Hand-over after Tuesday's visit

The customer bonds display frames and small housings with reactive polyurethane hot melt, by hand. Beads wander and parts get scrapped. They want a benchtop robot that lays the bead for them, and two more accounts asked for the same. Plan on 300 machines a year.

**Work**
- Working travel 300 × 300 mm, and 100 mm vertically. Speeds 500 mm/s across and 300 mm/s vertically.
- Jig and work weigh up to 10 kg and stand up to 80 mm high. The vertical axis must carry a 3 kg tool load.
- The bead must repeat within 0.1 mm.

**Glue**
- It comes in the trade's 30 ml aluminium cartridge: 25.6 mm across, 118 mm long, with finger flange and Luer cone.
- Glue temperature is adjustable up to 180 °C. Shop air is up to 7 bar.
- Operators change cartridges many times a shift, without tools.

**Site**
- It stands in an extraction hood with 800 mm width, 800 mm depth and 750 mm height clear inside. Everything must stay within that, moving cables included. The hood's door is the guard.
- Two people lift it in, so 40 kg at most.
- 220 V, 50 Hz, 500 W at most. Exposed metal is earthed to IEC 60204-1.
- Glue strings and drips will land on the machine and mustn't reach its guides.
- Programs are taught with a hand pendant on a 9-way D-sub plug. It needs a place on the machine.

**Stop**
- One button at the front stops everything. The head must not sink and the glue must lose its pressure.

**Price**
- They compare us with machines at about 2,800 euros. We need parts and assembly at or below 1,500 euros, and spares that a small workshop can keep on a shelf.

---

I start with the forces. I allow 30 mm to reach 500 mm/s, so the acceleration is 0.5² / (2 × 0.03) = 4.2 m/s². With 10 kg of jig and about 1.5 kg of moving metal, the front-to-back axis needs 11.5 × 4.2 = 48 N plus friction. The cross axis carries the vertical unit, about 5.5 kg, and the 3 kg tool load: 8.5 × 4.2 = 36 N. The vertical slide weighs about 19 N, or 48 N with its load.

**Who moves, the work or the bridge?**

A single upright with a cantilever arm is open on three sides and cheap. But 83 N at 360 mm tilts an upright of the section I choose below by 83 × 360 × 265 / (70,000 × 95,500) = 1.2 mrad, so the nozzle height changes by about 0.41 mm across the stroke. A bridge that travels over a fixed table would move about 15.5 kg and need both feet driven, with a second belt. I choose a fixed bridge at the rear. The table runs under it (Y), a carriage crosses it (X), and a slide on that carriage lifts the head (Z).

The bridge's feet are hollow columns, 25 × 105 mm, with walls of 3 to 6 mm. Between base and beam 265 mm stand free. With both ends held, the pair gives 24 × 70,000 × 95,500 / 265³ = 8,620 N/mm, so 63 N of drive reaction moves the bridge 0.007 mm. Plain 10 mm plates would give 0.08 mm, nearly the whole allowance for the bead.

**One drive, three times**

A ball screw of 10 mm lead would have to turn at 3,000 rpm for 500 mm/s, where a stepper has little torque left. A 20-tooth HTD 3M pulley straight on the shaft moves 60 mm a turn, so 500 rpm is enough. The pitch radius is 9.55 mm. A NEMA 23 motor of 1.2 N m, counted at half its holding torque when moving, gives 600 / 9.55 = 63 N, against 48 N and 36 N.

On Z the same motor would have only 1.3 times the load. A 1.65 N m NEMA 24 has the same pilot and holes and lifts 86 N, which is 1.8 times. A belt lets the slide fall when the power goes, so this motor has a 1 N m spring brake that holds 105 N. Pulleys, idlers, belt clamps and tensioners are the same on all axes. That serves the cost aim and the spares shelf.

The guides are bought miniature rails: two of size 15 on Y, two of size 12 on X, one of size 15 on Z. When Z accelerates upward, 86 N acts 168 mm in front of the X rail seats. Rails 56 mm apart take it as 258 N each, over two blocks. With 100 N on the table's edge, the near Y rail carries 100 × 120 / 60 = 200 N. Both are small for such blocks, rated at about 3,900 N each in size 12 and 5,600 N in size 15. A second Z rail would widen the unit for no need: an X start twists the one by 4.9 × 4.2 × 0.104 = 2.1 N m, against about 45 N m a block.

Rubber buffers end every stroke: 313 mm on X, 306 on Y and 108 on Z. The controller's limits lie inside those.

**Keeping 180 °C in the head**

The cartridge drops into an aluminium sleeve with a 26 mm bore and two 125 W cartridge heaters on opposite sides. A thermocouple and a 216 °C fuse sit in the same sleeve. It stands on a PPS bush inside a 64 mm barrel, with glass felt round it. I estimate 90 °C on the barrel at a setting of 180 °C.

An aluminium bracket would pass that on to the slide. I make the bracket of phenolic laminate, with a rib 24 × 91 mm in section and 26 mm from barrel to slide: 0.25 × 0.00218 × 60 / 0.026 = 1.3 W. The barrel's screw heads are sunk 1.8 mm clear of the slide plate, so they don't bridge it.

Air at 7 bar on the cartridge's 22.6 mm bore pushes the cap up with 0.7 × 401 = 281 N. A threaded cap would have its threads at the cartridge's mouth, where hot glue collects. I use a swinging yoke with a knob. Its bar is 12 × 13 mm with an M6 hole; at the hole the bending stress is 281 × 72 / 4 / 169 = 30 MPa. The knob's preload may reach eight times that force before the bar yields at 240 MPa. The operator loosens the knob by five turns, swings the yoke forward, pulls the cap by its silicone grip and draws the cartridge out by its flange.

**Profiles and sheet at 300 a year**

A welded steel frame would have to be milled as a whole to get true rail seats. Instead the base sides, Y bed, columns, beam and Z body are aluminium 6063 profiles. Motor face, rail ribs and cable space are part of the section; only seats, holes and openings are machined. Left and right pieces come from the same bar, turned end for end. Console, motor hood and side box bring the count to eight dies. At a guessed 1,000 euros each that is 27 euros a machine over the first year.

Covers, panels and floor are laser-cut sheet, with no tooling. Carriages, the vertical unit's end caps and the belt clamps are milled from 6061; barrel, lid, air cap and sleeve are turned.

The Y cover's skirts hang 12 mm down, and the saddle reaches round them on both sides, so drips run off onto the decks. Flat covers do the same for X and Z. None of these is a seal.

**Leads and air**

Everything for the bridge climbs inside the right column. A drag chain on the beam takes leads and air to the vertical unit, and free loops go on to the head. The heater's and the thermocouple's are clamped at the unit and the slide. The heater controller sits in a box on the right column, with a tray for the pendant below it.

A 24 V, 200 W supply feeds three drivers at 2 A each and about 0.8 A of other loads, 6.8 of its 8.8 A. The stop button drops one relay, which cuts drivers, brake and air valve. The brake then closes and the valve vents the cartridge. The button's second contact cuts the side box's mains, and with it the heaters.

**Building it**

The electrics go on the floor plate, which comes off from below by six screws. Each drive is built on its profile at a bench, then set on dowels; Y and X have their belts by then, and Z gets its belt once it hangs on the X carriage. The order is base, Y axis, decks and rear panel, table and console, left column, beam, right column, vertical unit, head, chain and box. With slide plate, cover and chain bracket off, the Z drive comes off the X carriage by four screws.

**Check against the brief**

- Travel: met, 300 × 300 × 100 mm inside the buffers. The Y reach is centred 19 mm behind the table's middle, so a full-size jig has to be offset.
- Speeds and loads: met by calculation, on half the holding torque; to be tested loaded.
- Bead within 0.1 mm: to be tested. At 6,400 pulses a turn a pulse is 0.0094 mm. The motors run without encoders, so lost steps go unseen until the next homing.
- Work height: met, 106 mm from table to the lowest fixed point of the vertical unit.
- 180 °C and 7 bar: to be tested.
- Cartridge change: met without tools, missed for the hands. Cap and cartridge are hot metal, and many times a shift gloves alone aren't enough. The cap therefore has a silicone ring, 5 mm thick and 15 mm high, as its grip; the ring gets hot too, so the gloves stay on. The cartridge is still drawn out by its bare flange and needs an insulated lifter under it. Only 1.5 mm is free there above the barrel's neck, and the leads stand close beside it, so the lifter's shape and how hot it gets have to be worked out. The model doesn't have it, and it must before it is released. The yoke's legs pass the 90 °C barrel by 0.3 mm, which leaves no room for a guard round it. This hazard stays open: the yoke must be made wider and a guard fitted. A hot-surface sign must also go on the vertical unit's cover, above the slide; none of these is drawn yet.
- Hood: met, about 680 wide, 700 deep and at most 655 high. The width counts the cable loops, which swing about 140 mm past the left column at the end of X.
- Mass: estimated at 35 kg against 40; to be weighed.
- Power: met by calculation, to be measured. Heaters 250 W, their controller 3 W and the supply, at its full 200 W output, about 230 W make 483 W. The 17 W left rest on a guessed efficiency, so the draw has to be measured, and smaller heaters fitted if it passes 500 W.
- Earthing: missed in part, the rest to be tested. Floor, console, rear panel, decks, side box and head have earth leads. Side rails, columns and beam have none, and screws through anodised faces would be a weak spot. So these parts and the rear panel are masked before anodising where they meet, and their screws clamp bare metal on bare metal. Table, vertical unit and its slide still rely on screws through anodised faces. Each of the three needs a flexible earth lead on bare metal. Loops for the table's 306 mm and the slide's 108 mm have to be worked out, and so has the way to the vertical unit, as leads and air tube already take 25 of the chain's 27 mm. The model has none of these three leads, and they must be in it before it is released. Y bed, its end blocks, bulkhead, covers, caps, motor hood, chain bracket and pendant tray rely on screws through anodised or painted faces too, and still need bare seats and toothed washers.
- Drips: covered, not sealed; to be tested.
- Pendant: met for the socket. The tray is 62 × 206 mm inside; the pendant's size has to be asked.
- Stop: met for holding and venting, missed for sinking. The brake holds 105 N against 48 N, and the valve vents the glue. But drivers and brake lose power together, and the slide falls until the brake bites, about 2 mm if that takes 20 ms. Its closing time has to be found, and the drivers kept on that long. X and Y coast, at worst into their buffers. Fed straight from the mains switch, the heaters would stay on, so the side box's live core runs through the button's second contact, with 1.2 A on 10 A. The glue then cools during a stop and must be reheated. The heater controller is set to wake in standby, so that releasing the button doesn't start the heating by itself.
- Spares: met for the drives, with one pulley, idler, bearing and home switch for all axes; motors come in two types and belts in three lengths.
- Cost: not costed; parts and assembly must be priced against the 1,500 euros before release. Shared belt drives, open-loop steppers, profiles and untooled sheet serve it.

design.py (build123d, millimetres) builds the pieces and their assembly, and ends with product, the parts list, where each made piece names the folder of its shop programs. Its other words: bodies: what moves as one, the first standing still; joins: how the copies of a body hold; joints: a tree, each at 0 in the pose drawn; stops: copies that meet at the end of a range; loops: pins that close a linkage; couples: gears, screws, belts and cables; cables: drawn only; order: each copy with the way it comes from, and how far; show: about six seconds of the product at work; carries: the load of its use; yearly: how many are made in a year; spec: the ratings, loads, sizes and flows of such a product; drives: what moves each axis; tools: tool points with their payload. Part 1 of 4:

FILE: design.py
"""Benchtop three-axis hot melt dispenser, 300 x 300 x 100 travel."""

import math
from contextlib import contextmanager
from functools import cache

from build123d import *


# Stock sheet and plate
THIN, SHEET, THICK, PLATE = 1.52, 1.9, 3.04, 9.53

# Screws, by thread: ISO 261 pitch, ISO 273 clearance hole, counterbore, ISO 4762 and ISO 7380 head, hexagon key
PITCH = {3: 0.5, 4: 0.7, 5: 0.8, 6: 1}
CLEAR = {3: 3.4, 4: 4.5, 5: 5.5, 6: 6.6}
SINK = {3: 6.2, 4: 7.5, 5: 9.5, 6: 11}
CAP_HEAD = {3: 5.5, 4: 7, 5: 8.5, 6: 10}
BUTTON_HEAD = {3: 5.7, 4: 7.6, 5: 9.5}
KEY = {3: 2.5, 4: 3, 5: 4, 6: 5}
FLAT_HEAD = 6.72  # ISO 10642 M3
CLINCH = {3: (4.2, 6.3, 1.5), 4: (5.4, 7.9, 2), 6: (8.7, 11, 4)}  # clinch nuts: hole, body and height
DOWEL_D, DOWEL_L, DOWEL_TIGHT = 4, 10, 3.98  # ISO 2338
DOWEL_FREE = (4.03, 4.3)  # one hole of a pair locates, the other clocks and takes the error of their pitch
DOWEL_OUT = 3  # how far the dowels of side rails and Y bed stand out
STAR = {3: (3.2, 6, 0.4), 4: (4.3, 8, 0.5)}  # DIN 6798 A toothed washers
TAGS = {3: (5.6, 10, 3), 4: (8, 16, 5)}  # ring terminals: ring, length and crimp
CLIP_W, CLIP_T, CLIP_ARM = 10, 1.2, 8  # nylon cable clamps: band, and from the cable's side to the screw
HEATER_CABLE, PROBE_CABLE = 5, 3
LEAD_IN, SLIP = 0.5, 0.05

# Base; heights count from its underside, depths from the seam behind the console
FOOT_H = 25
BASE_W, BASE_L, BASE_H = 420, 552, 105
DECK_Z = FOOT_H + BASE_H
SIDE_W, SIDE_WALL, SIDE_CELL = 20, 3, (27, 81)
SLOT_Z, SLOT_W, SLOT_LIP, SLOT_ROOM, SLOT_DEEP = (17, 91), 6.2, 3, 11.4, 9.2  # T-slot 6
SIDE_END_HOLE, SIDE_DOWEL_Z = 14.5, 9  # from the outer face, and height
DECK_LIP, DECK_GROOVE, DECK_EDGE, DECK_IN = 1.8, 2.4, 14, 4
FLOOR_T, FLOOR_STEP, FLOOR_EDGE = 2.28, 2.5, 5.5
FLOOR_Z = FOOT_H + FLOOR_STEP
FLOOR_SCREW_IN, FLOOR_SCREW_Y = 13, (40, 276, 512)
FEET = [(x, y) for x in (-155, 155) for y in (55, 495)]
STANDOFF_HOLE, STANDOFF_H = 4.2, 10  # M3 clinch standoff
BULKHEAD_Z = (3, 102)
BULKHEAD_WINDOW = (122, 49, 120, 76)  # middle, width and height
BULKHEAD_NOTCH = (-167, -123)  # behind the mains switch, for its push-on terminals
DECK_EARTH_Y, STUD_D, STUD_L = 530, 4, 10  # flush clinch stud
INTAKE = (-110, 32, 4, 36, 7, 9)  # middle across, front end, slot width and length, pitch and count

# Console
NOSE_L, NOSE_WALL = BASE_W - 2 * THICK, 2.5
NOSE = [(0, 105), (-22, 105), (-62, 67), (-62, 36), (-46, 31), (-46, 0), (0, 0)]
NOSE_SCREWS, NOSE_BOSS = [(-18, 97), (-55, 62)], 4.5
CAP_SCREWS = [(-PLATE / 2, 24), (-PLATE / 2, 79)]
SLOPE = math.degrees(math.atan2(NOSE[1][1] - NOSE[2][1], NOSE[1][0] - NOSE[2][0]))
CONTROLS_DOWN = 31  # from the slope's upper edge
STOP_X, BUTTON_X, STOP_HOLE, BUTTON_HOLE = -160, (-113, -66, -19), 22.3, 19.2
SWITCH_X, PENDANT_X, SOCKETS_Z = -150, 160, 16
ROCKER_CUT = (28.5, 22)
DSUB_9, DSUB_25 = 25, 47  # IEC 60807-3, screw pitch of shells E and B
DSUB_LESS, DSUB_H, DSUB_HOLE = 4.5, 11.4, 3.2  # rear mounting: the opening is so much shorter than that pitch; its height; holes
JACK_POST = (4.75, 3, 6)  # across flats, height and thread

# Rear panel and floor layout
INLET_AT, INLET_CUT, INLET_SCREWS = (-160, 62), (27.5, 32), 40  # IEC 60320 C14
FAN_AT, FAN_S, FAN_T, FAN_P = (-95, 55), 60, 25, 50
GRILLE = [(4, 52, 0), (4, 50, 7.5), (4, 42, 15), (4, 26, 22.5)]  # slot width, length and distance from the middle
PORT_AT = (80, 85)
REGULATOR_AT, REGULATOR_SCREWS, REGULATOR_EARS = (155, 62), 52, 22
GLAND_AT, GLAND_HOLE = (85, 62), 12.2
SUPPLY_AT, SUPPLY, SUPPLY_SCREWS = (-105, 335), (115, 215, 30), (50, 150)
DRIVER_X, DRIVER_Y, DRIVER, DRIVER_SCREWS = 135, (150, 255, 360), (57, 96, 35), 88
BOARD_AT, BOARD, BOARD_SCREWS = (-45, 130), (170, 110, 1.6), [(x, y) for x in (-80, 0, 80) for y in (-50, 50)]
BOARD_PLUGS = {"stop": (-62, -47), "start": (-48, -47), "home": (-36, -47), "purge": (-24, -47), "pendant": (25, -47), "Y home": (60, -47),
               "I/O": (-55, 46), "fan": (-31, 47), "X home": (-18, 47), "Z home": (12, 47), "24 V": (32, 46), "brake": (59, 48), "valve": (69, 48),
               "X signal": (77, -37), "Z signal": (77, -21), "Y signal": (77, -5), "X power": (77, 12), "Z power": (77, 24), "Y power": (77, 36)}
VALVE_AT, VALVE_SCREWS = (75, 450), [(-17.5, -9), (17.5, -9)]
EARTH_AT, CONSOLE_EARTH, REAR_EARTH = (-150, 465), (-110, -22), (-165, 25)

# Bridge
COLUMN_T, COLUMN_W, COLUMN_H, COLUMN_Y = 25, 105, 459, 472.5
COLUMN_INNER, COLUMN_OUTER, COLUMN_END = 4, 3, 6  # walls
COLUMN_RIB_Y, COLUMN_RIB_W, COLUMN_RIB_T = 22.5, 12, 6  # ribs for the screws of box and holder
COLUMN_SCREW = 35  # each side of the middle
FOOT_DOWELS = [(-COLUMN_SCREW, 54), (COLUMN_SCREW, 54)]
FOOT_WINDOW = (0, 54, 44, 42)  # middle, width and height
TOP_WINDOW = (29, 431, 30, 36)
WINDOW_R = 7
COLUMN_CAP_SCREWS = [(COLUMN_T / 2, s * (COLUMN_W - COLUMN_END) / 2) for s in (-1, 1)]
BEAM_FRONT, BEAM_REAR, BEAM_Z, BEAM_H, BEAM_WALL = COLUMN_Y - COLUMN_W / 2, COLUMN_Y + COLUMN_W / 2, 441, 92, 3
BEAM_TOP = BEAM_Z + BEAM_H / 2
BEAM_SCREWS = [(-28, 16), (28, 16), (37, -16), (-37, -41.5)]  # across and height in the X drive's frame
BEAM_DOWELS, BEAM_BOSS = [(-30, 6), (30, 6)], 6
BEAM_SLOT = (186, 506, 36, 31)  # cable way: middle, length and width
COVER_H, COVER_SCREW_X, COVER_SCREW_Z = 80, 228, (413, 446)

# The belt drive that all axes share. Its frame: x from the motor's axis toward the idler, z up from the motor's face. All
WEB, DECK_OF_BLOCKS, CARRIAGE_T = 6, 36, 8
MOTOR_S, MOTOR_L, MOTOR_P, MOTOR_PILOT, MOTOR_FLANGE, SHAFT_D, SHAFT_L, SHAFT_FLAT = 56.4, 56, 47.14, 38.1, 5, 8, 21, 3.5  # NEMA 23
PILOT_BORE, BRAKE_D, BRAKE_L = 38.2, 56, 29
Z_MOTOR_S = 60  # NEMA 24, with the same pilot and holes
TEETH, BELT_PITCH, BELT_W, BELT_LAND, BELT_BACK, BELT_TOOTH, WHEEL_GROOVE = 20, 3, 15, 0.38, 0.8, 0.87, 1.18  # HTD 3M
PITCH_R = TEETH * BELT_PITCH / (2 * math.pi)
TURN_PER_MM = 360 / (TEETH * BELT_PITCH)
HUB_Z, HUB_D, HUB_L, RIM_D, RIM_T, TEETH_W = 2.2, 16, 7.5, 23, 1.2, 16.3
WHEEL_Z, WHEEL_L = HUB_Z + HUB_L, TEETH_W + 2 * RIM_T
BELT_Z = WHEEL_Z + WHEEL_L / 2
BEARING, BEARING_SEAT, BEARING_Z, BEARING_GAP = (5, 11, 5), 10.99, 10, 3  # 685
IDLER_END, IDLER_PLAY, LOCK_SCREWS, SPACER_D, SPACER_L = 22.5, 3, (19, 31), 8, BEARING_Z
IDLER_SLACK = 6  # how far the idler slides toward the motor, so that the belt passes over its flange
IDLER_BLOCK = (-37, 17.5, 20, 10)  # from and to along the belt, width and height
CLAMP_L, CLAMP_Z, CLAMP_SIDE, CLAMP_SCREW_X, CLAMP_SCREW_Y = 18, 11, 7, 4.5, 3.5
GROOVE_D, GROOVE_DEPTH, BELT_SQUEEZE = 1.587, 1.2, 0.2  # the grooves are 0.15 narrower than the teeth
STRAP_T, STRAP_HEEL, STRAP_SCREW_Z = 3, 27.5, 31.5
FINGER_Y, FINGER_T, FINGER_W, FINGER_Z, BRIDGE_Z = 15.4, 1.6, 6, 18, 29
SENSOR, SENSOR_SLOT, SENSOR_FOOT, SENSOR_SCREWS, SENSOR_LEAD = (6, 8.4, 17), (3.4, 8), (24, 3), (9, 16), 33
GUIDES = {  # miniature guides: rail width, height, waist, hole pitch; block top, width, gap, length, steel length, holes along and across, their depth
    15: dict(w=15, h=10, waist=12.6, pitch=40, top=16, bw=32, gap=4, bl=42.1, steel=26.7, bx=20, by=25, deep=4),
    12: dict(w=12, h=8, waist=10, pitch=25, top=13, bw=27, gap=3, bl=34.7, steel=21.7, bx=15, by=20, deep=3.5)}
RAIL_SINK, RIB_IN, RIB_MARGIN, SHOULDER, SEAT_STOCK = 4.5, 20, 2.5, 2, 0.5
BUFFER_D, BUFFER_L, BUFFER_STUD = 10, 15, 6

# Y axis
Y_MOTOR, Y_FACE, TABLE_Y = 520.5, 97, 114
BED_HALF, BED_WALL, BED_LEDGE = 56, (48, 52), 58
BED_SCREWS, BED_DOWELS = [(-31, 10), (31, 10)], [(-36, 4.5), (36, 4.5)]
BED_DOWEL_SLOT = (6, DOWEL_D + SLIP)  # for the bed's right dowel: it sets the height and takes the error of the pitch
Y_COVER_Z, Y_COVER_SIDE, Y_COVER_SCREW = 156, 12, 45
END_T, END_HALF, END_TONGUE, END_SCREWS = 8, 54, 20, [(-11, -10), (11, -10)]
Y_BUFFER_X, Y_BUFFER_Z, Y_STANDOFFS = 41, 7, (20, 60)
SADDLE_L, SADDLE_HALF, CHEEK_T, SADDLE_TOP = 120, 67, 10, 64
TABLE, TABLE_SCREWS = (180, 180, 8), (124, 88)

# X axis
X_MOTOR, X_FACE, HEAD_X = -181.5, 466, 132
X_CARRIAGE_L, X_ARMS, X_ARM_T, X_ARM_TOP, X_NOTCH = 77, (-50.5, 38.5), 7, 67, 7
X_ARM_SCREWS, X_ARM_DOWEL, X_DOWEL_IN = (-7, 24), 7, 6  # the screws lie on both sides of the Z belt, clear of the Z rail
X_BUFFERS = (-8, 8)  # across each end of the carriage's plate, between the guide blocks

# Z axis
Z_MOTOR, Z_OFFSET, SLIDE_Z = 542, 8.5, 435.5
Z_FACE = X_FACE - X_ARM_TOP
Z_W, Z_WALL, Z_FRONT, Z_SIDE, Z_BACK, Z_BOTTOM, Z_TOP = 84, 3, 345, 368, 415, 287, 575
Z_GROOVES, GROOVE_W, GROOVE_DEEP = (378, 392, 406), 2, 0.7
Z_END_SCREWS = [(-30, 6), (26, 14)]
Z_TOP_T, Z_BOTTOM_T, Z_COVER_W, Z_COVER_SCREW, Z_STANDOFF, Z_BUFFER_Y = 10, 8, 80, 14.5, 50, 359
Z_CARRIAGE, Z_CHEEK_T, Z_CHEEK_TOP = 100, 9, 59
SLIDE_PLATE, SLIDE_SCREW_X, SLIDE_PITCH = (100, 8, 202), 45, 37
HOOD_REAR, HOOD_H, HOOD_WALL, HOOD_BOSS, HOOD_GROOVES = 488, 78, 2.5, 7, (424, 479)
HOOD_BLOCK = -20.5  # end of the thick part of the rear wall, beside the brake
HOOD_SCREWS = [(-38, Z_BACK + 4), (-38, HOOD_REAR - 4), (HOOD_BLOCK - 4, HOOD_REAR - 4)]
Z_LEADS, BUSH_HOLE = [(Z_OFFSET, 448, 5), (Z_OFFSET, 472, 3), (Z_OFFSET + 17, 387, 3)], 8  # motor, brake and home switch: place and cable
CAP_CLIPS = {HEATER_CABLE: (440, 0), PROBE_CABLE: (408, 180)}  # on the top cap's left edge: the screw's depth and the clip's turn
PLATE_CLIPS = {HEATER_CABLE: (-24, 26, 60), PROBE_CABLE: (-33, -7, 240)}  # on the slide plate: the screw's place and the clip's turn
PROBE_PLUG = (16, 8, 38)  # the green plug and socket in the thermocouple's loop

# Cable chain
LINK, LINK_W, LINK_H, LINK_SIDE, LINK_PIN, LINK_BAR, LINK_BEND = 25, 35, 18, 1.9, 6, 2, 36
LINKS, LOWER_LINKS, CHAIN_X, CHAIN_Y, CHAIN_LIFT = 20, 9, 130, 507, 1.2
CHAIN_Z = BEAM_TOP + CHAIN_LIFT + LINK_H / 2
CHAIN_SCREWS = [(15, -7), (15, 7)]  # from the end's pin
BRACKET_X, BRACKET_LEG, BRACKET_SCREWS, BRACKET_SCREW_DOWN = (62, 118), 24, (97, 107), 17

# Side box and pendant holder
BOX_W, BOX_H, BOX_L, BOX_Y, BOX_Z, BOX_WALL, BOX_BOSS, BOX_SCREW_IN = 56, 110, 176, 420, 431, 2.5, 8.5, 4.5
BOX_X = BASE_W / 2 + COLUMN_T + BOX_W / 2
BOX_GROOVES = (-42, -28, -14, 0, 14, 28, 42)
BOX_MOUNTS = [(COLUMN_Y + s * COLUMN_RIB_Y, z) for s, top in ((-1, 441), (1, 425)) for z in (398, top)]
BOX_ROCKER_Z, CONTROLLER_Z, CONTROLLER_CUT = 28, -21, 45
RELAY_SCREWS, RELAY_Z, BOX_EARTH_Z = 47.6, 8, -38
HOLDER, HOLDER_Y, HOLDER_Z, HOLDER_EAR, HOLDER_SILL, HOLDER_ACCESS = (66, 210, 80), 487, 126, 17, 24, 9
HOLDER_BACK = 70  # lower than the other walls, to pass the punch
HOLDER_SCREWS, HOLDER_SCREW_Z = (COLUMN_Y - COLUMN_RIB_Y, COLUMN_Y + COLUMN_RIB_Y), 15

# Head; heights count from the barrel's lower face
HEAD_Y, HEAD_Z = 275, 271
BARREL_D, BARREL_H, BARREL_TIP, BARREL_CONE, BARREL_FLAT = 64, 108, 22, 14, 31
BARREL_BORE, BARREL_FLOOR, BARREL_HOLE, BARREL_SCREW_Z = 52, 14, 19, (30, 60, 90)
VENT_Z, VENT_L, VENT_W = 62, 24, 4
LID_RIM, LID_T, LID_STEP, NECK_D, NECK_H, LID_BORE, LID_SPIGOT, LID_SCREW_R = 3, 7, 51, 31, 20, 26.5, 2, 29
LEAD_R, LEAD_ANGLES, BOOT_D, BOOT_H, BOOT_GRIP = 20.3, (45, 205), 8, 16, 0.2
SLEEVE_D, SLEEVE_Z, SLEEVE_H, SLEEVE_BORE, SLEEVE_FLOOR, FIT = 46, 18, 74, 26, 3, 0.2
SNOUT_D, SNOUT_OUT, SNOUT_THREAD = 14, 2, 15  # the sleeve's snout: how far it stands out of the barrel, and its thread
SEAT_R, SEAT_ANGLES, SEAT_SCREW_Z = 17, (90, 225, 315), 9.5  # the sleeve's screws, spaced so that it fits one way only
INSULATOR_D, INSULATOR_RELIEF, INSULATOR_OUT = 44, 15, 1.5
FELT, GUARD_D, GUARD_IN, GUARD_PLAY = (45, 51, 88), 29.5, 2.5, 0.5
POCKET_R, HEATER, PROBE, FUSE, LEAD_NECK = 18, (6.5, 60, 4.6), (3, 30, 2), (4, 14, 2.6), 2.8  # diameter, length and neck
HEATER_ANGLES, PROBE_ANGLE, FUSE_ANGLE, RETAINER_ANGLES, RETAINER_T = (0, 180), LEAD_ANGLES[1], 90, (135, 315), 1.21
PROBE_SLOT = PROBE[2] + 0.4  # in the retainer, for the thermocouple's neck
EARTH_ANGLE, LID_EARTH, TAG_T = -90, (18.5, -30), 0.8  # earth screws of sleeve and lid
OUTLET_M, OUTLET_HEAD, OUTLET_FLATS, OUTLET_RIM, OUTLET_L, OUTLET_TIP = 10, 15, 13, 3, 7, 9
OUTLET_THREAD, OUTLET_RELIEF, OUTLET_STEM, OUTLET_BORE = 13, (8.4, 2.5), 8.6, 2.5
SPOUT_SEAT, SPOUT_SEAL, SPOUT_LIP = (4.5, 8), (5.9, 1.5), 1.5  # for a male Luer cone; the ring's groove, and the lip over it
NOZZLE_L, NOZZLE_THREAD = 7, 6.5
CARTRIDGE_D, CARTRIDGE_BORE, CARTRIDGE_L, PISTON_Z = 25.6, 22.6, 110.5, 104  # 30 ml syringe barrel of the trade, 118 over all
SPOUT, EARS, EARS_ANGLE = (3.97, 4.42, 7.5), (42, 28, 2), sum(LEAD_ANGLES) / 2  # its ISO 80369-7 Luer cone and its finger flange
CARTRIDGE_TOP = SLEEVE_Z + SLEEVE_FLOOR + CARTRIDGE_L
CAP_D, CAP_H, CAP_NECK, CAP_TOP, CAP_CROWN, DIMPLE = 30, 14, 21, 34.5, (12, 5), 11
CAP_GRIP = (CAP_NECK - BOOT_GRIP, 30.7, 15)  # silicone tube 20 x 30, stretched over the cap's neck
PLUG_D, PLUG_L, PLUG_GROOVE, AIR_BORE, AIR_DEPTH, AIR_PORT_Z, AIR_FLAT, AIR_THREAD = 22.4, 10, (19.4, 2.5, 4), 3.2, 20, 7, 13.5, 6
PIVOT_Z, PIVOT_FLAT, PIVOT_FLAT_Z = 98, 31.5, 90
YOKE_W, YOKE_IN, YOKE_T, YOKE_H, YOKE_BAR, YOKE_CORNER, YOKE_TAIL, YOKE_CHAMFER = 80, 64.6, 12, 88, 13, 3.5, 7, 2.5
YOKE_STOP = ((YOKE_T + DOWEL_D) / 2, 104.5)  # a dowel behind each leg stops the yoke upright
KNOB_D, KNOB_H, KNOB_STUD, KNOB_TIP = 25, 18, 40, 4.8
MOUNT_W, MOUNT_H, MOUNT_T, MOUNT_RIB, MOUNT_Z = 82, 91, 8, 24, 16
MOUNT_SLOTS, MOUNT_PLAY = (72, 44), 10  # wider apart than the barrel, so that a straight driver passes it

# Each slide runs from buffer to buffer; the controller keeps its 300 x 300 x 100 inside that. The home switch is still covered when the slide meets its buffer
X_ROOM, Y_ROOM, Z_ROOM = BASE_W / 2 - BUFFER_L - X_CARRIAGE_L / 2, END_T + BUFFER_L + SADDLE_L / 2, BUFFER_L + Z_CARRIAGE / 2
SPANS = {"X": (-X_ROOM - HEAD_X, X_ROOM - HEAD_X), "Y": (Y_ROOM + Y_STANDOFFS[0] - TABLE_Y, BASE_L - Y_ROOM - Y_STANDOFFS[1] - TABLE_Y),
         "Z": (Z_BOTTOM + Z_ROOM - SLIDE_Z, Z_TOP - Z_STANDOFF - Z_ROOM - SLIDE_Z)}

# What tells the three drives apart: frame, pulley centres, carriage and home places, guide size, rails across, their length and middle, blocks and belt clamp along.
# The X clamp sits one tooth off the middle, so that it is 7.5 short of either pulley when the carriage meets its buffer
AXES = {
    "Y": dict(frame=Plane((0, Y_MOTOR, Y_FACE), (0, -1, 0), (0, 0, 1)).location, centres=Y_MOTOR - IDLER_END, carriage=Y_MOTOR - TABLE_Y,
              home=Y_MOTOR - TABLE_Y - SPANS["Y"][0], guide=15, rails=(-30, 30), rail=440, middle=264.5, blocks=35, clamp=0),
    "X": dict(frame=Plane((X_MOTOR, X_FACE, BEAM_Z), (1, 0, 0), (0, -1, 0)).location, centres=BASE_W / 2 - IDLER_END - X_MOTOR, carriage=HEAD_X - X_MOTOR,
              home=HEAD_X + SPANS["X"][0] + BELT_PITCH - X_MOTOR, guide=12, rails=(-28, 28), rail=400, middle=-X_MOTOR, blocks=24, clamp=BELT_PITCH),
    "Z": dict(frame=Plane((HEAD_X + Z_OFFSET, Z_FACE, Z_MOTOR), (0, 0, -1), (0, -1, 0)).location, centres=Z_MOTOR - Z_BOTTOM - IDLER_END, carriage=Z_MOTOR - SLIDE_Z,
              home=Z_MOTOR - SLIDE_Z - SPANS["Z"][1], guide=15, rails=(-30,), rail=220, middle=140, blocks=28, clamp=0)}

X, Y, Z = Vector(1, 0, 0), Vector(0, 1, 0), Vector(0, 0, 1)
UP, DOWN = (Align.CENTER, Align.CENTER, Align.MIN), (Align.CENTER, Align.CENTER, Align.MAX)
SIDES = (-1, 1)


# ---- Features ----

def aim(point, way):
    """A place whose z axis points out of the work."""
    return Plane(origin=tuple(point), z_dir=way).location


def upright(point, way):
    """The same on a wall, with its y axis up."""
    return Plane(origin=tuple(point), x_dir=Z.cross(way), z_dir=way).location


def grid(a, b):
    return [(i * a / 2, j * b / 2) for i in SIDES for j in SIDES]


def polar(r, angle):
    return r * math.cos(math.radians(angle)), r * math.sin(math.radians(angle))


def outline(points, r=0.0):
    """A face through points (x, y) or (x, y, radius); r rounds the corners that name no radius."""
    with BuildSketch() as sketch:
        Polygon(*[p[:2] for p in points], align=None)
        for radius in sorted({p[2] if len(p) > 2 else r for p in points} - {0}):
            corners = [Vector(p[:2]) for p in points if (p[2] if len(p) > 2 else r) == radius]
            fillet([v for v in sketch.vertices() if any((Vector(v) - c).length < 1e-4 for c in corners)], radius)
    face = sketch.face()
    return face if face.normal_at().Z > 0 else -face


def block(x, y, z, mode=Mode.ADD):
    """A box between two values on each axis."""
    with Locations([tuple(sum(pair) / 2 for pair in (x, y, z))]):
        Box(*(abs(b - a) for a, b in (x, y, z)), mode=mode)


def drill(places, d, depth):
    with Locations(*places):
        Cylinder(d / 2, depth, align=DOWN, mode=Mode.SUBTRACT)


def tap(places, m, depth, through=False):
    """ISO metric thread; a blind one is drilled three pitches deeper."""
    drill(places, m, depth)
    if not through:
        drill(places, m - PITCH[m], depth + 3 * PITCH[m])


def counterbore(places, m, head, depth):
    drill(places, CLEAR[m], depth)
    drill(places, SINK[m], head)


def countersink(places, depth):
    """For ISO 10642 M3."""
    drill(places, CLEAR[3], depth)
    with Locations(*places):
        Cone(CLEAR[3] / 2, FLAT_HEAD / 2, (FLAT_HEAD - CLEAR[3]) / 2, align=DOWN, mode=Mode.SUBTRACT)


def ream(places, d, depth):
    """A blind reamed hole with its pilot."""
    drill(places, d, depth)
    drill(places, round(d - 0.2, 1), depth + 0.5)


def window(place, w, h, r, depth):
    with BuildSketch(Plane(place)) as sketch:
        RectangleRounded(w, h, r) if 2 * r < min(w, h) else SlotOverall(max(w, h), min(w, h), rotation=90 * (h > w))
    extrude(sketch.sketch, amount=-depth, mode=Mode.SUBTRACT)


def turned(points, mode=Mode.ADD):
    """Revolves (radius, height) points about z."""
    revolve(Plane.XZ * outline(points), Axis.Z, mode=mode)


def lengthwise(section, plane, start, end):
    extrude(plane.offset(start) * section, amount=end - start, dir=plane.z_dir)


def grooves(line, places, way):
    """The corners of shallow grooves in the wall x = line, in the order of places; way points into the metal."""
    step = math.copysign(GROOVE_W / 2, places[-1] - places[0])
    return [p for at in places for p in ((line, at - step, 0), (line + way * GROOVE_DEEP, at - step / 2, 0), (line + way * GROOVE_DEEP, at + step / 2, 0), (line, at + step, 0))]


def mirrored(half):
    """An outline from its right half."""
    return [*half, *[(-p[0], *p[1:]) for p in half[::-1]]]


def in_drive(axis, point):
    """A point of the product in the frame of one drive."""
    return (AXES[axis]["frame"].inverse() * Pos(*point)).position


def of_drive(axis, point):
    return (AXES[axis]["frame"] * Pos(*point)).position


def seat_height(axis):
    return DECK_OF_BLOCKS - GUIDES[AXES[axis]["guide"]]["top"]


def rail_holes(size, length):
    pitch = GUIDES[size]["pitch"]
    count = int((length - 12) // pitch) + 1
    return [(k - (count - 1) / 2) * pitch for k in range(count)]


def rail_screws(axis):
    a = AXES[axis]
    return [(a["middle"] + x, y) for y in a["rails"] for x in rail_holes(a["guide"], a["rail"])]


def block_screws(axis):
    """From the carriage's middle."""
    a, g = AXES[axis], GUIDES[AXES[axis]["guide"]]
    return [(s * a["blocks"] + x, rail + y) for rail in a["rails"] for s in SIDES for x, y in grid(g["bx"], g["by"])]


def rib(axis, stock, master):
    """The corners of a rail's rib, from its inner foot outward; the master rail has a shoulder."""
    a, seat = AXES[axis], seat_height(axis)
    edge = abs(a["rails"][0]) + GUIDES[a["guide"]]["w"] / 2
    top = [(edge - stock, seat + stock, 0), (edge - stock, seat + SHOULDER, 0), (edge + RIB_MARGIN, seat + SHOULDER)] if master else [(edge + RIB_MARGIN, seat + stock, 0)]
    return [(RIB_IN, WEB), (RIB_IN, seat + stock, 0), *top, (edge + RIB_MARGIN, WEB)]


def flipped(points):
    return [(-p[0], *p[1:]) for p in points[::-1]]


def drive_slots(axis):
    """Slots in the web for the idler's spacer, its lock screws and the home switch's lead: middle, length and width."""
    a = AXES[axis]
    middle, travel = a["centres"] + (IDLER_PLAY - IDLER_SLACK) / 2, IDLER_PLAY + IDLER_SLACK
    slots = [(middle, 0, SPACER_D + 0.4 + travel, SPACER_D + 0.4),
             (middle - sum(LOCK_SCREWS) / 2, 0, LOCK_SCREWS[1] - LOCK_SCREWS[0] + CLEAR[4] + travel, CLEAR[4])]
    return slots + [(a["home"] + SENSOR_LEAD, FINGER_Y, 18, 6)] * (axis != "Z")


def drive_seats(axis):
    """What every axis profile gets: motor pilot and holes, rail holes, idler slots and the home switch's holes."""
    a = AXES[axis]
    drill([aim((0, 0, WEB), Z)], PILOT_BORE, WEB)
    with Locations((0, 0, 0)):
        Cone(PILOT_BORE / 2 + LEAD_IN, PILOT_BORE / 2, LEAD_IN, align=UP, mode=Mode.SUBTRACT)
    tap([aim((x, y, 0), -Z) for x, y in grid(MOTOR_P, MOTOR_P)], 4, 8.5)
    tap([aim((x, y, seat_height(axis)), Z) for x, y in rail_screws(axis)], 3, 8)
    tap([aim((a["home"] + x, FINGER_Y, WEB), Z) for x in SENSOR_SCREWS], 3, WEB, through=True)
    for x, y, length, width in drive_slots(axis):
        window(Pos(x, y, WEB), length, width, width / 2, WEB)


def carriage_holes(axis):
    top = DECK_OF_BLOCKS + CARRIAGE_T
    counterbore([aim((x, y, top), Z) for x, y in [*block_screws(axis), *[(AXES[axis]["clamp"] + s * CLAMP_SCREW_X, CLAMP_SCREW_Y) for s in SIDES]]], 3, 3, CARRIAGE_T)


# ---- Base ----

def side_section(side):
    """Two T-slots outside, a groove for the deck above and a rebate for the floor below; the outer face lies on x = 0."""
    slots = [p for z in SLOT_Z for p in ((0, z - SLOT_W / 2), (SLOT_LIP, z - SLOT_W / 2), (SLOT_LIP, z - SLOT_ROOM / 2, 0), (SLOT_DEEP, z - SLOT_ROOM / 2),
                                         (SLOT_DEEP, z + SLOT_ROOM / 2), (SLOT_LIP, z + SLOT_ROOM / 2, 0), (SLOT_LIP, z + SLOT_W / 2), (0, z + SLOT_W / 2))]
    lip, ledge = BASE_H - DECK_LIP, BASE_H - DECK_LIP - DECK_GROOVE
    points = [(0, 0, 1.5), *slots, (0, BASE_H, 2.5), (DECK_EDGE, BASE_H), (DECK_EDGE, lip), (DECK_EDGE - DECK_IN, lip, 0), (DECK_EDGE - DECK_IN, ledge, 0), (SIDE_W, ledge),
              (SIDE_W, FLOOR_STEP), (FLOOR_EDGE, FLOOR_STEP, 0), (FLOOR_EDGE, 0)]
    with BuildSketch() as section:
        add(outline([(-side * p[0], *p[1:]) for p in points], 0.5))
        with Locations((-side * SIDE_W / 2, sum(SIDE_CELL) / 2)):
            RectangleRounded(SIDE_W - 2 * SIDE_WALL, SIDE_CELL[1] - SIDE_CELL[0], 2, mode=Mode.SUBTRACT)
    return section.face()


def side_rail(side):
    with BuildPart() as rail:
        lengthwise(side_section(side), Plane.XZ, -BASE_L, 0)
        tap([aim((-side * SIDE_END_HOLE, y, z), way) for y, way in ((0, -Y), (BASE_L, Y)) for z in SLOT_Z], 5, 13)
        ream([aim((-side * SIDE_END_HOLE, y, SIDE_DOWEL_Z), way) for y, way in ((0, -Y), (BASE_L, Y))], DOWEL_TIGHT, DOWEL_L - DOWEL_OUT)
        tap([aim((-side * FLOOR_SCREW_IN, y, FLOOR_STEP), -Z) for y in FLOOR_SCREW_Y], 4, 9.5)
        for (y, z), d in zip(FOOT_DOWELS, DOWEL_FREE):
            drill([aim((0, COLUMN_Y + y, z), side * X)], d, SIDE_WALL)
        if side > 0:  # the bridge's cables
            y, z, w, h = FOOT_WINDOW
            window(Plane.YZ.location * Pos(COLUMN_Y + y, z), w, h, WINDOW_R, SIDE_W)
    return rail.part


def make_left_side_rail():
    return side_rail(-1)


def make_right_side_rail():
    return side_rail(1)


# Clinch nuts, by thread: of the drivers and the valve under the floor, and of fan and regulator in the rear panel
FLOOR_NUTS = {4: [(DRIVER_X, y + s * DRIVER_SCREWS / 2) for y in DRIVER_Y for s in SIDES], 3: [(VALVE_AT[0] + x, VALVE_AT[1] + y) for x, y in VALVE_SCREWS]}
FAN_NUTS = [(FAN_AT[0] + x, FAN_AT[1] + z) for x, z in grid(FAN_P, FAN_P)]
REGULATOR_NUTS = [(REGULATOR_AT[0] + s * REGULATOR_SCREWS / 2, REGULATOR_AT[1] + REGULATOR_EARS) for s in SIDES]


def make_floor_plate():
    x, y, w, length, pitch, count = INTAKE
    with BuildPart() as plate:
        with BuildSketch():
            with Locations((0, BASE_L / 2)):
                RectangleRounded(BASE_W - 2 * FLOOR_EDGE - 1, BASE_L - 1, 2)
            with Locations((x, y + length / 2), (-x, y + length / 2)):
                with GridLocations(pitch, 0, count, 1):
                    SlotOverall(length, w, rotation=90, mode=Mode.SUBTRACT)
        extrude(amount=-FLOOR_T)
        drill([(s * (BASE_W / 2 - FLOOR_SCREW_IN), y) for s in SIDES for y in FLOOR_SCREW_Y], CLEAR[4], FLOOR_T)
        drill([(SUPPLY_AT[0] + x, SUPPLY_AT[1] + y) for x, y in grid(*SUPPLY_SCREWS)], CLEAR[4], FLOOR_T)
        drill(FEET, CLINCH[6][0], FLOOR_T)
        drill([(BOARD_AT[0] + x, BOARD_AT[1] + y) for x, y in BOARD_SCREWS], STANDOFF_HOLE, FLOOR_T)
        drill([EARTH_AT], CLEAR[4], FLOOR_T)
        for m, places in FLOOR_NUTS.items():
            drill(places, CLINCH[m][0], FLOOR_T)
    return plate.part


def end_screws():
    """(x, z) of the screws through bulkhead and rear panel: into side rails and Y bed, and into the Y end block."""
    return ([(s * (BASE_W / 2 - SIDE_END_HOLE), z) for s in SIDES for z in SLOT_Z], [(x, Y_FACE - FOOT_H + z) for x, z in BED_SCREWS], [(x, BASE_H + z) for x, z in END_SCREWS])


def end_dowel_seats(face, way, depth):
    """Three holes and a slot for the dowels by which bulkhead and rear panel set the Y bed level with the side rails."""
    for s, d in zip(SIDES, DOWEL_FREE):
        drill([aim((s * (BASE_W / 2 - SIDE_END_HOLE), face, SIDE_DOWEL_Z), way)], d, depth)
    hole, slot = [(x, face, Y_FACE - FOOT_H + z) for x, z in BED_DOWELS]
    drill([aim(hole, way)], DOWEL_FREE[0], depth)
    window(upright(slot, way), *BED_DOWEL_SLOT, DOWEL_D, depth)


def make_bulkhead():
    sides, bed, end = end_screws()
    x, z, w, h = BULKHEAD_WINDOW
    with BuildPart() as plate:
        block((-NOSE_L / 2, NOSE_L / 2), (-PLATE, 0), BULKHEAD_Z)
        for s in SIDES:
            window(Plane.XZ.offset(PLATE).location * Pos(s * x, z), w, h, 8, PLATE)
        block(BULKHEAD_NOTCH, (-PLATE, 0), (0, z), Mode.SUBTRACT)
        fillet([e for e in plate.edges().filter_by(Axis.Y) if round(e.center().X) in BULKHEAD_NOTCH], 3)
        end_dowel_seats(-PLATE, -Y, PLATE)
        drill([aim((x, -PLATE, z), -Y) for x, z in sides + bed], CLEAR[5], PLATE)
        drill([aim((x, -PLATE, z), -Y) for x, z in [*end, (0, Y_FACE - FOOT_H - IDLER_BLOCK[3] / 2)]], CLEAR[4], PLATE)
        tap([aim((s * NOSE_L / 2, y, z), s * X) for s in SIDES for y, z in CAP_SCREWS], 3, 8.5)
    return plate.part


def make_rear_panel():
    sides, bed, end = end_screws()
    with BuildPart() as panel:
        with BuildSketch(Plane.XZ):
            with Locations((0, BASE_H / 2)):
                RectangleRounded(BASE_W, BASE_H, 2)
            with Locations(INLET_AT):
                RectangleRounded(*INLET_CUT, 1.5, mode=Mode.SUBTRACT)
            with Locations(PORT_AT):
                RectangleRounded(DSUB_25 - DSUB_LESS, DSUB_H, 1.5, mode=Mode.SUBTRACT)
            for w, length, off in GRILLE:
                with Locations(*{(FAN_AT[0] + s * off, FAN_AT[1]) for s in SIDES}):
                    SlotOverall(length, w, rotation=90, mode=Mode.SUBTRACT)
        extrude(amount=-THICK)
        rear = lambda places: [aim((x, THICK, z), Y) for x, z in places]
        drill(rear(sides + bed), CLEAR[5], THICK)
        drill(rear([*end, REAR_EARTH]), CLEAR[4], THICK)
        end_dowel_seats(THICK, Y, THICK)
        drill(rear([GLAND_AT]), GLAND_HOLE, THICK)
        drill(rear([(PORT_AT[0] + s * DSUB_25 / 2, PORT_AT[1]) for s in SIDES]), DSUB_HOLE, THICK)
        tap(rear([(INLET_AT[0] + s * INLET_SCREWS / 2, INLET_AT[1]) for s in SIDES]), 3, THICK, through=True)
        drill(rear(FAN_NUTS + REGULATOR_NUTS), CLINCH[4][0], THICK)
    return panel.part


DECK_X = (BED_WALL[1] + 0.4, BASE_W / 2 - DECK_EDGE + DECK_IN - 0.4)


@cache
def make_deck():
    with BuildPart() as deck:
        with BuildSketch():
            RectangleRounded(DECK_X[1] - DECK_X[0], BASE_L - 1, 1)
        extrude(amount=SHEET)
        drill([(0, DECK_EARTH_Y - BASE_L / 2, SHEET)], STUD_D, SHEET)  # earth stud
    return deck.part


def console_section():
    """A wall of even thickness, open to the rear, with two screw bosses."""
    with BuildSketch() as section:
        add(outline([(*p, 0 if p[0] == 0 else 1.5) for p in NOSE]))
        add(offset(outline([(5, NOSE[0][1]), *NOSE[1:-1], (5, 0)]), -NOSE_WALL, kind=Kind.INTERSECTION, mode=Mode.PRIVATE), mode=Mode.SUBTRACT)
        with Locations(*NOSE_SCREWS):
            Circle(NOSE_BOSS)
        with Locations((NOSE_SCREWS[0][0], NOSE_SCREWS[0][1] + 3)):
            Rectangle(2 * NOSE_BOSS, 6)
        with Locations((NOSE_SCREWS[1][0] - 2.5, NOSE_SCREWS[1][1])):
            Rectangle(5, 2 * NOSE_BOSS)
    return section.face()


def on_slope(x):
    """A control's place on the console's slope."""
    return Pos(x, *NOSE[1]) * Rot(SLOPE, 0, 0) * Pos(0, -CONTROLS_DOWN, 0)


def under_nose(x):
    return Plane.XZ.offset(-NOSE[4][0]).location * Pos(x, SOCKETS_Z)


def make_console():
    with BuildPart() as console:
        lengthwise(console_section(), Plane.YZ, -NOSE_L / 2, NOSE_L / 2)
        drill([on_slope(STOP_X)], STOP_HOLE, NOSE_WALL)
        drill([on_slope(x) for x in BUTTON_X], BUTTON_HOLE, NOSE_WALL)
        window(under_nose(SWITCH_X), *ROCKER_CUT, 1.3, NOSE_WALL)
        window(under_nose(PENDANT_X), DSUB_9 - DSUB_LESS, DSUB_H, 1.3, NOSE_WALL)
        drill([under_nose(PENDANT_X + s * DSUB_9 / 2) for s in SIDES], DSUB_HOLE, NOSE_WALL)
        drill([aim((*CONSOLE_EARTH, 0), -Z)], CLEAR[4], NOSE_WALL)  # earth stud
        tap([aim((s * NOSE_L / 2, y, z), s * X) for s in SIDES for y, z in NOSE_SCREWS], 3, 8.5)
    return console.part


def console_cap(side):
    with BuildPart() as cap:
        lengthwise(outline(NOSE, 1.5), Plane.YZ, *sorted((0, side * THICK)))
        countersink([aim((side * THICK, y, z), side * X) for y, z in NOSE_SCREWS + CAP_SCREWS], THICK)
    return cap.part


def make_left_console_cap():
    return console_cap(-1)


def make_right_console_cap():
    return console_cap(1)


# ---- Y axis ----

def y_bed_section(stock=0):
    """A channel with two rail ribs; its walls take the decks in grooves."""
    top = DECK_Z - Y_FACE
    lip, ledge = top - DECK_LIP, top - DECK_LIP - DECK_GROOVE
    wall = [(BED_WALL[0], WEB), (BED_WALL[0], top), (BED_HALF, top), (BED_HALF, lip), (BED_WALL[1], lip, 0), (BED_WALL[1], ledge, 0),
            (BED_LEDGE, ledge), (BED_LEDGE, ledge - 3), (BED_WALL[1], ledge - 3), (BED_WALL[1], 0)]
    return outline([*rib("Y", stock, False), *wall, *flipped(rib("Y", stock, True) + wall)], 0.5)


Y_BED = (Y_MOTOR - BASE_L, Y_MOTOR)


def make_y_bed():
    with BuildPart() as bed:
        lengthwise(y_bed_section(), Plane.YZ, *Y_BED)
        drive_seats("Y")
        tap([aim((x, y, z), s * X) for x, s in zip(Y_BED, SIDES) for y, z in BED_SCREWS], 5, 13)
        ream([aim((x, y, z), s * X) for x, s in zip(Y_BED, SIDES) for y, z in BED_DOWELS], DOWEL_TIGHT, DOWEL_L - DOWEL_OUT)
    return bed.part


END_H = Y_COVER_Z - THIN - DECK_Z


@cache
def make_y_end_block():
    """Stands on the bed's walls, with a tongue between its ribs."""
    with BuildPart() as end:
        lengthwise(outline(mirrored([(END_HALF, END_H, 3), (END_HALF, 0, 0), (END_TONGUE - FIT, 0, 3.5), (END_TONGUE - FIT, -END_TONGUE, 2)])), Plane.XZ, -END_T / 2, END_T / 2)
        tap([aim((x, -END_T / 2, z), -Y) for x, z in END_SCREWS], 4, END_T, through=True)
        drill([aim((s * Y_BUFFER_X, -END_T / 2, Y_BUFFER_Z), -Y) for s in SIDES], CLEAR[4], END_T)
        tap([(s * Y_COVER_SCREW, 0, END_H) for s in SIDES], 3, 6)
    return end.part


def make_y_cover():
    half, bend = BED_HALF, 2 * THIN
    with BuildPart() as cover:
        lengthwise(outline(mirrored([(half, 0, bend), (half, -Y_COVER_SIDE), (half - THIN, -Y_COVER_SIDE), (half - THIN, -THIN, THIN)])), Plane.XZ, -BASE_L / 2, BASE_L / 2)
        drill(grid(2 * Y_COVER_SCREW, BASE_L - END_T), CLEAR[3], THIN)
    return cover.part


def make_saddle():
    """Its cheeks reach up on both sides of the Y cover."""
    top = DECK_OF_BLOCKS + CARRIAGE_T
    with BuildPart() as saddle:
        block((-SADDLE_L / 2, SADDLE_L / 2), (-SADDLE_HALF, SADDLE_HALF), (DECK_OF_BLOCKS, SADDLE_TOP))
        block((-SADDLE_L / 2, SADDLE_L / 2), (CHEEK_T - SADDLE_HALF, SADDLE_HALF - CHEEK_T), (top, SADDLE_TOP), Mode.SUBTRACT)
        carriage_holes("Y")
        tap([(x, y, SADDLE_TOP) for y, x in grid(*TABLE_SCREWS)], 5, 11)
    return saddle.part


def make_table():
    """A jig is centred in the four counterbores, and held by longer screws in place of the table's own."""
    with BuildPart() as table:
        with BuildSketch():
            RectangleRounded(*TABLE[:2], 2)
        extrude(amount=TABLE[2])
        counterbore([(x, y, TABLE[2]) for x, y in grid(*TABLE_SCREWS)], 5, 5, TABLE[2])
    return table.part


# ---- Pieces of every drive ----

LAND_Y, BACK_Y = BELT_LAND - PITCH_R, BELT_SQUEEZE - PITCH_R - BELT_BACK


@cache
def make_belt_clamp():
    """Six grooves pinch the belt's teeth; the finger trips the home switch."""
    with BuildPart() as clamp:
        block((-CLAMP_L / 2, CLAMP_L / 2), (LAND_Y, CLAMP_SIDE), (CLAMP_Z, DECK_OF_BLOCKS))
        block((-FINGER_W / 2, FINGER_W / 2), (CLAMP_SIDE, FINGER_Y + FINGER_T / 2), (BRIDGE_Z, DECK_OF_BLOCKS))
        fillet([e for e in clamp.edges().filter_by(Axis.Z) if abs(e.center().Y - CLAMP_SIDE) < 0.01 and abs(e.center().X) < FINGER_W], 3.5)
        block((-FINGER_W / 2, FINGER_W / 2), (FINGER_Y - FINGER_T / 2, FINGER_Y + FINGER_T / 2), (FINGER_Z, BRIDGE_Z))
        with BuildSketch():
            with Locations((0, LAND_Y)):
                with GridLocations(BELT_PITCH, 0, CLAMP_L // BELT_PITCH, 1):
                    SlotOverall(2 * GROOVE_DEPTH, GROOVE_D, rotation=90)
        extrude(amount=DECK_OF_BLOCKS, mode=Mode.SUBTRACT)
        tap([(s * CLAMP_SCREW_X, CLAMP_SCREW_Y, DECK_OF_BLOCKS) for s in SIDES], 3, 6.5)
        tap([aim((s * CLAMP_SCREW_X, LAND_Y, STRAP_SCREW_Z), -Y) for s in SIDES], 3, 7)
    return clamp.part


@cache
def make_belt_strap():
    """Its heel is thinner than the belt's back, so its screws squeeze the belt into the clamp's grooves."""
    with BuildPart() as strap:
        block((-CLAMP_L / 2, CLAMP_L / 2), (BACK_Y - STRAP_T, BACK_Y), (CLAMP_Z, DECK_OF_BLOCKS - 0.5))
        block((-CLAMP_L / 2, CLAMP_L / 2), (BACK_Y, LAND_Y), (STRAP_HEEL, DECK_OF_BLOCKS - 0.5))
        countersink([aim((s * CLAMP_SCREW_X, BACK_Y - STRAP_T, STRAP_SCREW_Z), -Y) for s in SIDES], LAND_Y - BACK_Y + STRAP_T)
    return strap.part


@cache
def make_idler_block():
    """The two screws in the web's slot are only snug and guide it; the tension screw alone sets the belt."""
    start, end, w, h = IDLER_BLOCK
    with BuildPart() as carrier:
        block((start, end), (-w / 2, w / 2), (-h, 0))
        chamfer(carrier.edges().filter_by(Axis.Z), 1.5)
        tap([(0, 0, 0)], 5, h, through=True)
        tap([(-x, 0, 0) for x in LOCK_SCREWS], 4, h, through=True)
        tap([aim((end, 0, -h / 2), X)], 4, 10)
    return carrier.part


# ---- Bridge ----

def column_section(side):
    """The face that meets base and beam lies on x = 0."""
    with BuildSketch() as section:
        with Locations((side * COLUMN_T / 2, 0)):
            RectangleRounded(COLUMN_T, COLUMN_W, 1.5)
        with Locations((side * (COLUMN_T + COLUMN_INNER - COLUMN_OUTER) / 2, 0)):
            RectangleRounded(COLUMN_T - COLUMN_INNER - COLUMN_OUTER, COLUMN_W - 2 * COLUMN_END, 1.5, mode=Mode.SUBTRACT)
        with Locations(*[(side * (COLUMN_T - (COLUMN_RIB_T + 1) / 2), s * COLUMN_RIB_Y) for s in SIDES]):
            RectangleRounded(COLUMN_RIB_T - 1, COLUMN_RIB_W, 1)
    return section.face()


def beam_end(points):
    """Places in the beam's section as (y, z) of the product."""
    return [(X_FACE - height, BEAM_Z + across) for across, height in points]


def column(side):
    inner = lambda places: [aim((0, y - COLUMN_Y, z - FOOT_H), -side * X) for y, z in places]
    outer = lambda places: [aim((side * COLUMN_T, y - COLUMN_Y, z - FOOT_H), side * X) for y, z in places]
    foot = [(COLUMN_Y + s * COLUMN_SCREW, FOOT_H + z) for s in SIDES for z in SLOT_Z]
    tension = [(X_FACE + IDLER_BLOCK[3] / 2, BEAM_Z)] * (side > 0)
    with BuildPart() as post:
        lengthwise(column_section(side), Plane.XY, 0, COLUMN_H)
        for m, places in ((6, foot), (5, beam_end(BEAM_SCREWS)), (4, tension)):  # each head passes the outer wall and bears on the inner one
            if places:
                drill(inner(places), CLEAR[m], COLUMN_INNER)
                drill(outer(places), SINK[m], COLUMN_RIB_T)
        drill(inner([(COLUMN_Y + y, FOOT_H + z) for y, z in FOOT_DOWELS] + beam_end(BEAM_DOWELS)), DOWEL_TIGHT, COLUMN_INNER)
        tap([aim((side * (COVER_SCREW_X - BASE_W / 2), s * COLUMN_W / 2, z - FOOT_H), s * Y) for s in SIDES for z in COVER_SCREW_Z], 4, COLUMN_END, through=True)
        tap([(side * x, y, COLUMN_H) for x, y in COLUMN_CAP_SCREWS], 3, 8.5)
        if side > 0:
            tap(outer(BOX_MOUNTS + [(y, HOLDER_Z + HOLDER_SCREW_Z) for y in HOLDER_SCREWS]), 4, COLUMN_RIB_T, through=True)
            y, z, w, h = FOOT_WINDOW
            window(Plane.YZ.offset(COLUMN_INNER).location * Pos(y, z), w, h, WINDOW_R, COLUMN_INNER)
            y, z, w, h = TOP_WINDOW
            window(Plane.YZ.offset(COLUMN_T).location * Pos(y, z), w, h, WINDOW_R, COLUMN_T)
    return post.part


def make_left_column():
    return column(-1)


def make_right_column():
    return column(1)


@cache
def make_column_cap():
    with BuildPart() as cap:
        with BuildSketch():
            RectangleRounded(COLUMN_T, COLUMN_W, 1.5)
        extrude(amount=THICK)
        drill([(x - COLUMN_T / 2, y, THICK) for x, y in COLUMN_CAP_SCREWS], CLEAR[3], THICK)
    return cap.part


def beam_section(stock=0):
    """An H with two rail ribs in front and room for the motor behind. The lower flange stops short, for the carriage's arm."""
    out, inside, front, rear = BEAM_H / 2, BEAM_H / 2 - BEAM_WALL, X_FACE - BEAM_FRONT, X_FACE - BEAM_REAR

    def flange(tip, boss):
        across, height = abs(boss[0]), boss[1]
        return [(inside, WEB), (inside, tip), (out, tip), (out, rear), (inside, rear), (inside, height - BEAM_BOSS), (across - BEAM_BOSS, height - BEAM_BOSS, 3),
                (across - BEAM_BOSS, height + BEAM_BOSS, 3), (inside, height + BEAM_BOSS), (inside, 0)]
    return outline([*rib("X", stock, False), *flange(front, BEAM_SCREWS[2]), *flipped(rib("X", stock, True) + flange(DECK_OF_BLOCKS - 1, BEAM_SCREWS[3]))], 0.5)


BEAM = (-BASE_W / 2 - X_MOTOR, BASE_W / 2 - X_MOTOR)

def make_beam():
    x, y, length, width = BEAM_SLOT
    on_top = lambda x, y: Plane(in_drive("X", (x, y, BEAM_TOP)), (1, 0, 0), (0, 1, 0)).location
    with BuildPart() as beam:
        lengthwise(beam_section(), Plane.YZ, *BEAM)
        drive_seats("X")
        tap([aim((end, *p), s * X) for end, s in zip(BEAM, SIDES) for p in BEAM_SCREWS], 5, 13.5)
        for p, d in zip(BEAM_DOWELS, DOWEL_FREE):
            drill([aim((end, *p), s * X) for end, s in zip(BEAM, SIDES)], d, 8)
        window(on_top(x, y), length, width, WINDOW_R, BEAM_WALL)
        tap([on_top(CHAIN_X + u, CHAIN_Y + v) for u, v in CHAIN_SCREWS], 3, BEAM_WALL, through=True)
    return beam.part


def beam_cover(height, thickness):
    with BuildPart() as cover:
        with BuildSketch(Plane.XZ):
            with Locations((0, height / 2)):
                RectangleRounded(BASE_W + 2 * COLUMN_T, height, 1.5)
        extrude(amount=thickness)
        drill([aim((s * COVER_SCREW_X, -thickness, z - BEAM_Z + BEAM_H / 2), -Y) for s in SIDES for z in COVER_SCREW_Z], CLEAR[4], thickness)
    return cover.part


def make_beam_front_cover():
    return beam_cover(COVER_H, THICK)


def make_beam_rear_cover():
    return beam_cover(BEAM_H, THIN)


X_BUFFER_SEATS = [aim((s * X_CARRIAGE_L / 2, y, DECK_OF_BLOCKS + CARRIAGE_T / 2), s * X) for s in SIDES for y in X_BUFFERS]


def make_x_carriage():
    """Its two arms pass over and under the beam's cover; the upper one is notched for the block screws. Two buffers on each end meet the columns."""
    half, top = X_CARRIAGE_L / 2, DECK_OF_BLOCKS + CARRIAGE_T
    with BuildPart() as carriage:
        block((-half, half), (X_ARMS[0] - X_ARM_T / 2, X_ARMS[1] + X_ARM_T / 2), (DECK_OF_BLOCKS, top))
        for y in X_ARMS:
            block((-half, half), (y - X_ARM_T / 2, y + X_ARM_T / 2), (top, X_ARM_TOP))
        for x in {x for x, y in block_screws("X")}:
            block((x - X_NOTCH / 2, x + X_NOTCH / 2), (0, BEAM_H), (top, X_ARM_TOP), Mode.SUBTRACT)
        carriage_holes("X")
        tap([(x, y, X_ARM_TOP) for x in X_ARM_SCREWS for y in X_ARMS], 4, 11.5)
        ream([(X_ARM_DOWEL, y, X_ARM_TOP) for y in X_ARMS], DOWEL_TIGHT, X_DOWEL_IN)
        tap(X_BUFFER_SEATS, 4, 7.5)
    return carriage.part


# ---- Z axis ----

def z_body_section(stock=0):
    """An H whose rear legs take the X carriage between them; one rib carries the rail, the other an end screw."""
    left, right, front, back = -Z_W / 2 - Z_OFFSET, Z_W / 2 - Z_OFFSET, Z_FACE - Z_SIDE, Z_FACE - Z_BACK
    lines, seat = [Z_FACE - y for y in Z_GROOVES], seat_height("Z")
    return outline([(RIB_IN, WEB), (RIB_IN, seat), (right - Z_WALL, seat), (right - Z_WALL, front), (right, front), *grooves(right, lines, -1), (right, back), (right - Z_WALL, back),
                    (right - Z_WALL, 0, 0), (left + Z_WALL, 0, 0), (left + Z_WALL, back), (left, back), *grooves(left, lines[::-1], 1), (left, front), (left + Z_WALL, front),
                    (left + Z_WALL, WEB), *flipped(rib("Z", stock, True))], 0.5)


Z_BODY = (Z_MOTOR - Z_TOP, Z_MOTOR - Z_BOTTOM)
Z_BODY_SCREWS = [(Z_MOTOR - BEAM_Z - z, x - Z_OFFSET) for z in X_ARMS for x in X_ARM_SCREWS]
Z_BODY_DOWELS = [(Z_MOTOR - BEAM_Z - z, X_ARM_DOWEL - Z_OFFSET) for z in X_ARMS]


def make_z_body():
    """Two dowels set it square, one in a hole and one in a slot. The carriage uncovers each pair of screws at one end of its stroke, so the drive comes off whole."""
    with BuildPart() as body:
        lengthwise(z_body_section(), Plane.YZ, *Z_BODY)
        drive_seats("Z")
        drill([(x, y, WEB) for x, y in Z_BODY_SCREWS], CLEAR[4], WEB)
        drill([(*Z_BODY_DOWELS[0], WEB)], DOWEL_FREE[0], WEB)
        window(Pos(*Z_BODY_DOWELS[1], WEB), 2 * DOWEL_D, DOWEL_D + SLIP, DOWEL_D, WEB)
        tap([aim((end, *p), s * X) for end, s in zip(Z_BODY, SIDES) for p in Z_END_SCREWS], 4, 9)
    return body.part


Z_CAP_SCREWS = [(Z_OFFSET + across, Z_FACE - height - Z_FRONT) for across, height in Z_END_SCREWS]


def z_cap(rear, thickness, way):
    """Lies on z = 0, with its front edge on y = 0, and is thick toward way."""
    with BuildPart() as cap:
        block((-Z_W / 2, Z_W / 2), (0, rear - Z_FRONT), (0, way * thickness))
        fillet(cap.edges().filter_by(Axis.Z), 1)
        counterbore([aim((x, y, way * thickness), way * Z) for x, y in Z_CAP_SCREWS], 4, thickness - 4.5, thickness)
        tap([aim((s * Z_COVER_SCREW, 0, way * thickness / 2), -Y) for s in SIDES], 3, 8.5)
    return cap.part


def make_z_top_cap():
    with BuildPart() as cap:
        add(z_cap(HOOD_REAR, Z_TOP_T, 1))
        counterbore([(0, Z_BUFFER_Y - Z_FRONT, Z_TOP_T)], 4, Z_TOP_T - 4.5, Z_TOP_T)
        countersink([(x, y - Z_FRONT, Z_TOP_T) for x, y in HOOD_SCREWS], Z_TOP_T)
        drill([(x, y - Z_FRONT, Z_TOP_T) for x, y, d in Z_LEADS], BUSH_HOLE, Z_TOP_T)
        tap([aim((-Z_W / 2, y - Z_FRONT, Z_TOP_T / 2), -X) for y, turn in CAP_CLIPS.values()], 4, 8.5)
    return cap.part


def make_z_bottom_cap():
    with BuildPart() as cap:
        add(z_cap(Z_BACK, Z_BOTTOM_T, -1))
        tap([(0, Z_BUFFER_Y - Z_FRONT, 0)], 4, Z_BOTTOM_T, through=True)
        drill([(Z_OFFSET, Z_FACE + IDLER_BLOCK[3] / 2 - Z_FRONT, 0)], CLEAR[4], Z_BOTTOM_T)
    return cap.part


Z_COVER_SCREWS = [(s * Z_COVER_SCREW, z) for s in SIDES for z in (-Z_BOTTOM_T / 2, Z_TOP - Z_BOTTOM + Z_TOP_T / 2)]


def make_z_cover():
    with BuildPart() as cover:
        block((-Z_COVER_W / 2, Z_COVER_W / 2), (-THICK, 0), (-Z_BOTTOM_T - 1, Z_TOP - Z_BOTTOM + Z_TOP_T))
        fillet(cover.edges().filter_by(Axis.Y), 1)
        countersink([aim((x, -THICK, z), -Y) for x, z in Z_COVER_SCREWS], THICK)
    return cover.part


def motor_hood_section():
    """A U with its screw bosses on the left; motor and brake fill the right."""
    half, deep, boss = Z_W / 2, HOOD_REAR - Z_BACK, HOOD_BOSS + 1
    inner, lines = half - HOOD_WALL, [y - Z_BACK for y in HOOD_GROOVES]
    return outline([(half, 0), *grooves(half, lines, -1), (half, deep, 1), (-half, deep, 1), *grooves(-half, lines[::-1], 1), (-half, 0), (boss - half, 0), (boss - half, boss, 2), (-inner, boss),
                    (-inner, deep - boss), (HOOD_BLOCK, deep - boss, 2), (HOOD_BLOCK, deep - HOOD_WALL), (inner, deep - HOOD_WALL), (inner, 0)], 0.5)


def make_motor_hood():
    with BuildPart() as hood:
        lengthwise(motor_hood_section(), Plane.XY, -HOOD_H, 0)
        tap([(x, y - Z_BACK, 0) for x, y in HOOD_SCREWS], 3, 7.5)
        tap([aim((x - HEAD_X, HOOD_REAR - Z_BACK, SHELF_Z - BRACKET_SCREW_DOWN - Z_TOP), Y) for x in BRACKET_SCREWS], 3, HOOD_BOSS + 1, through=True)
    return hood.part
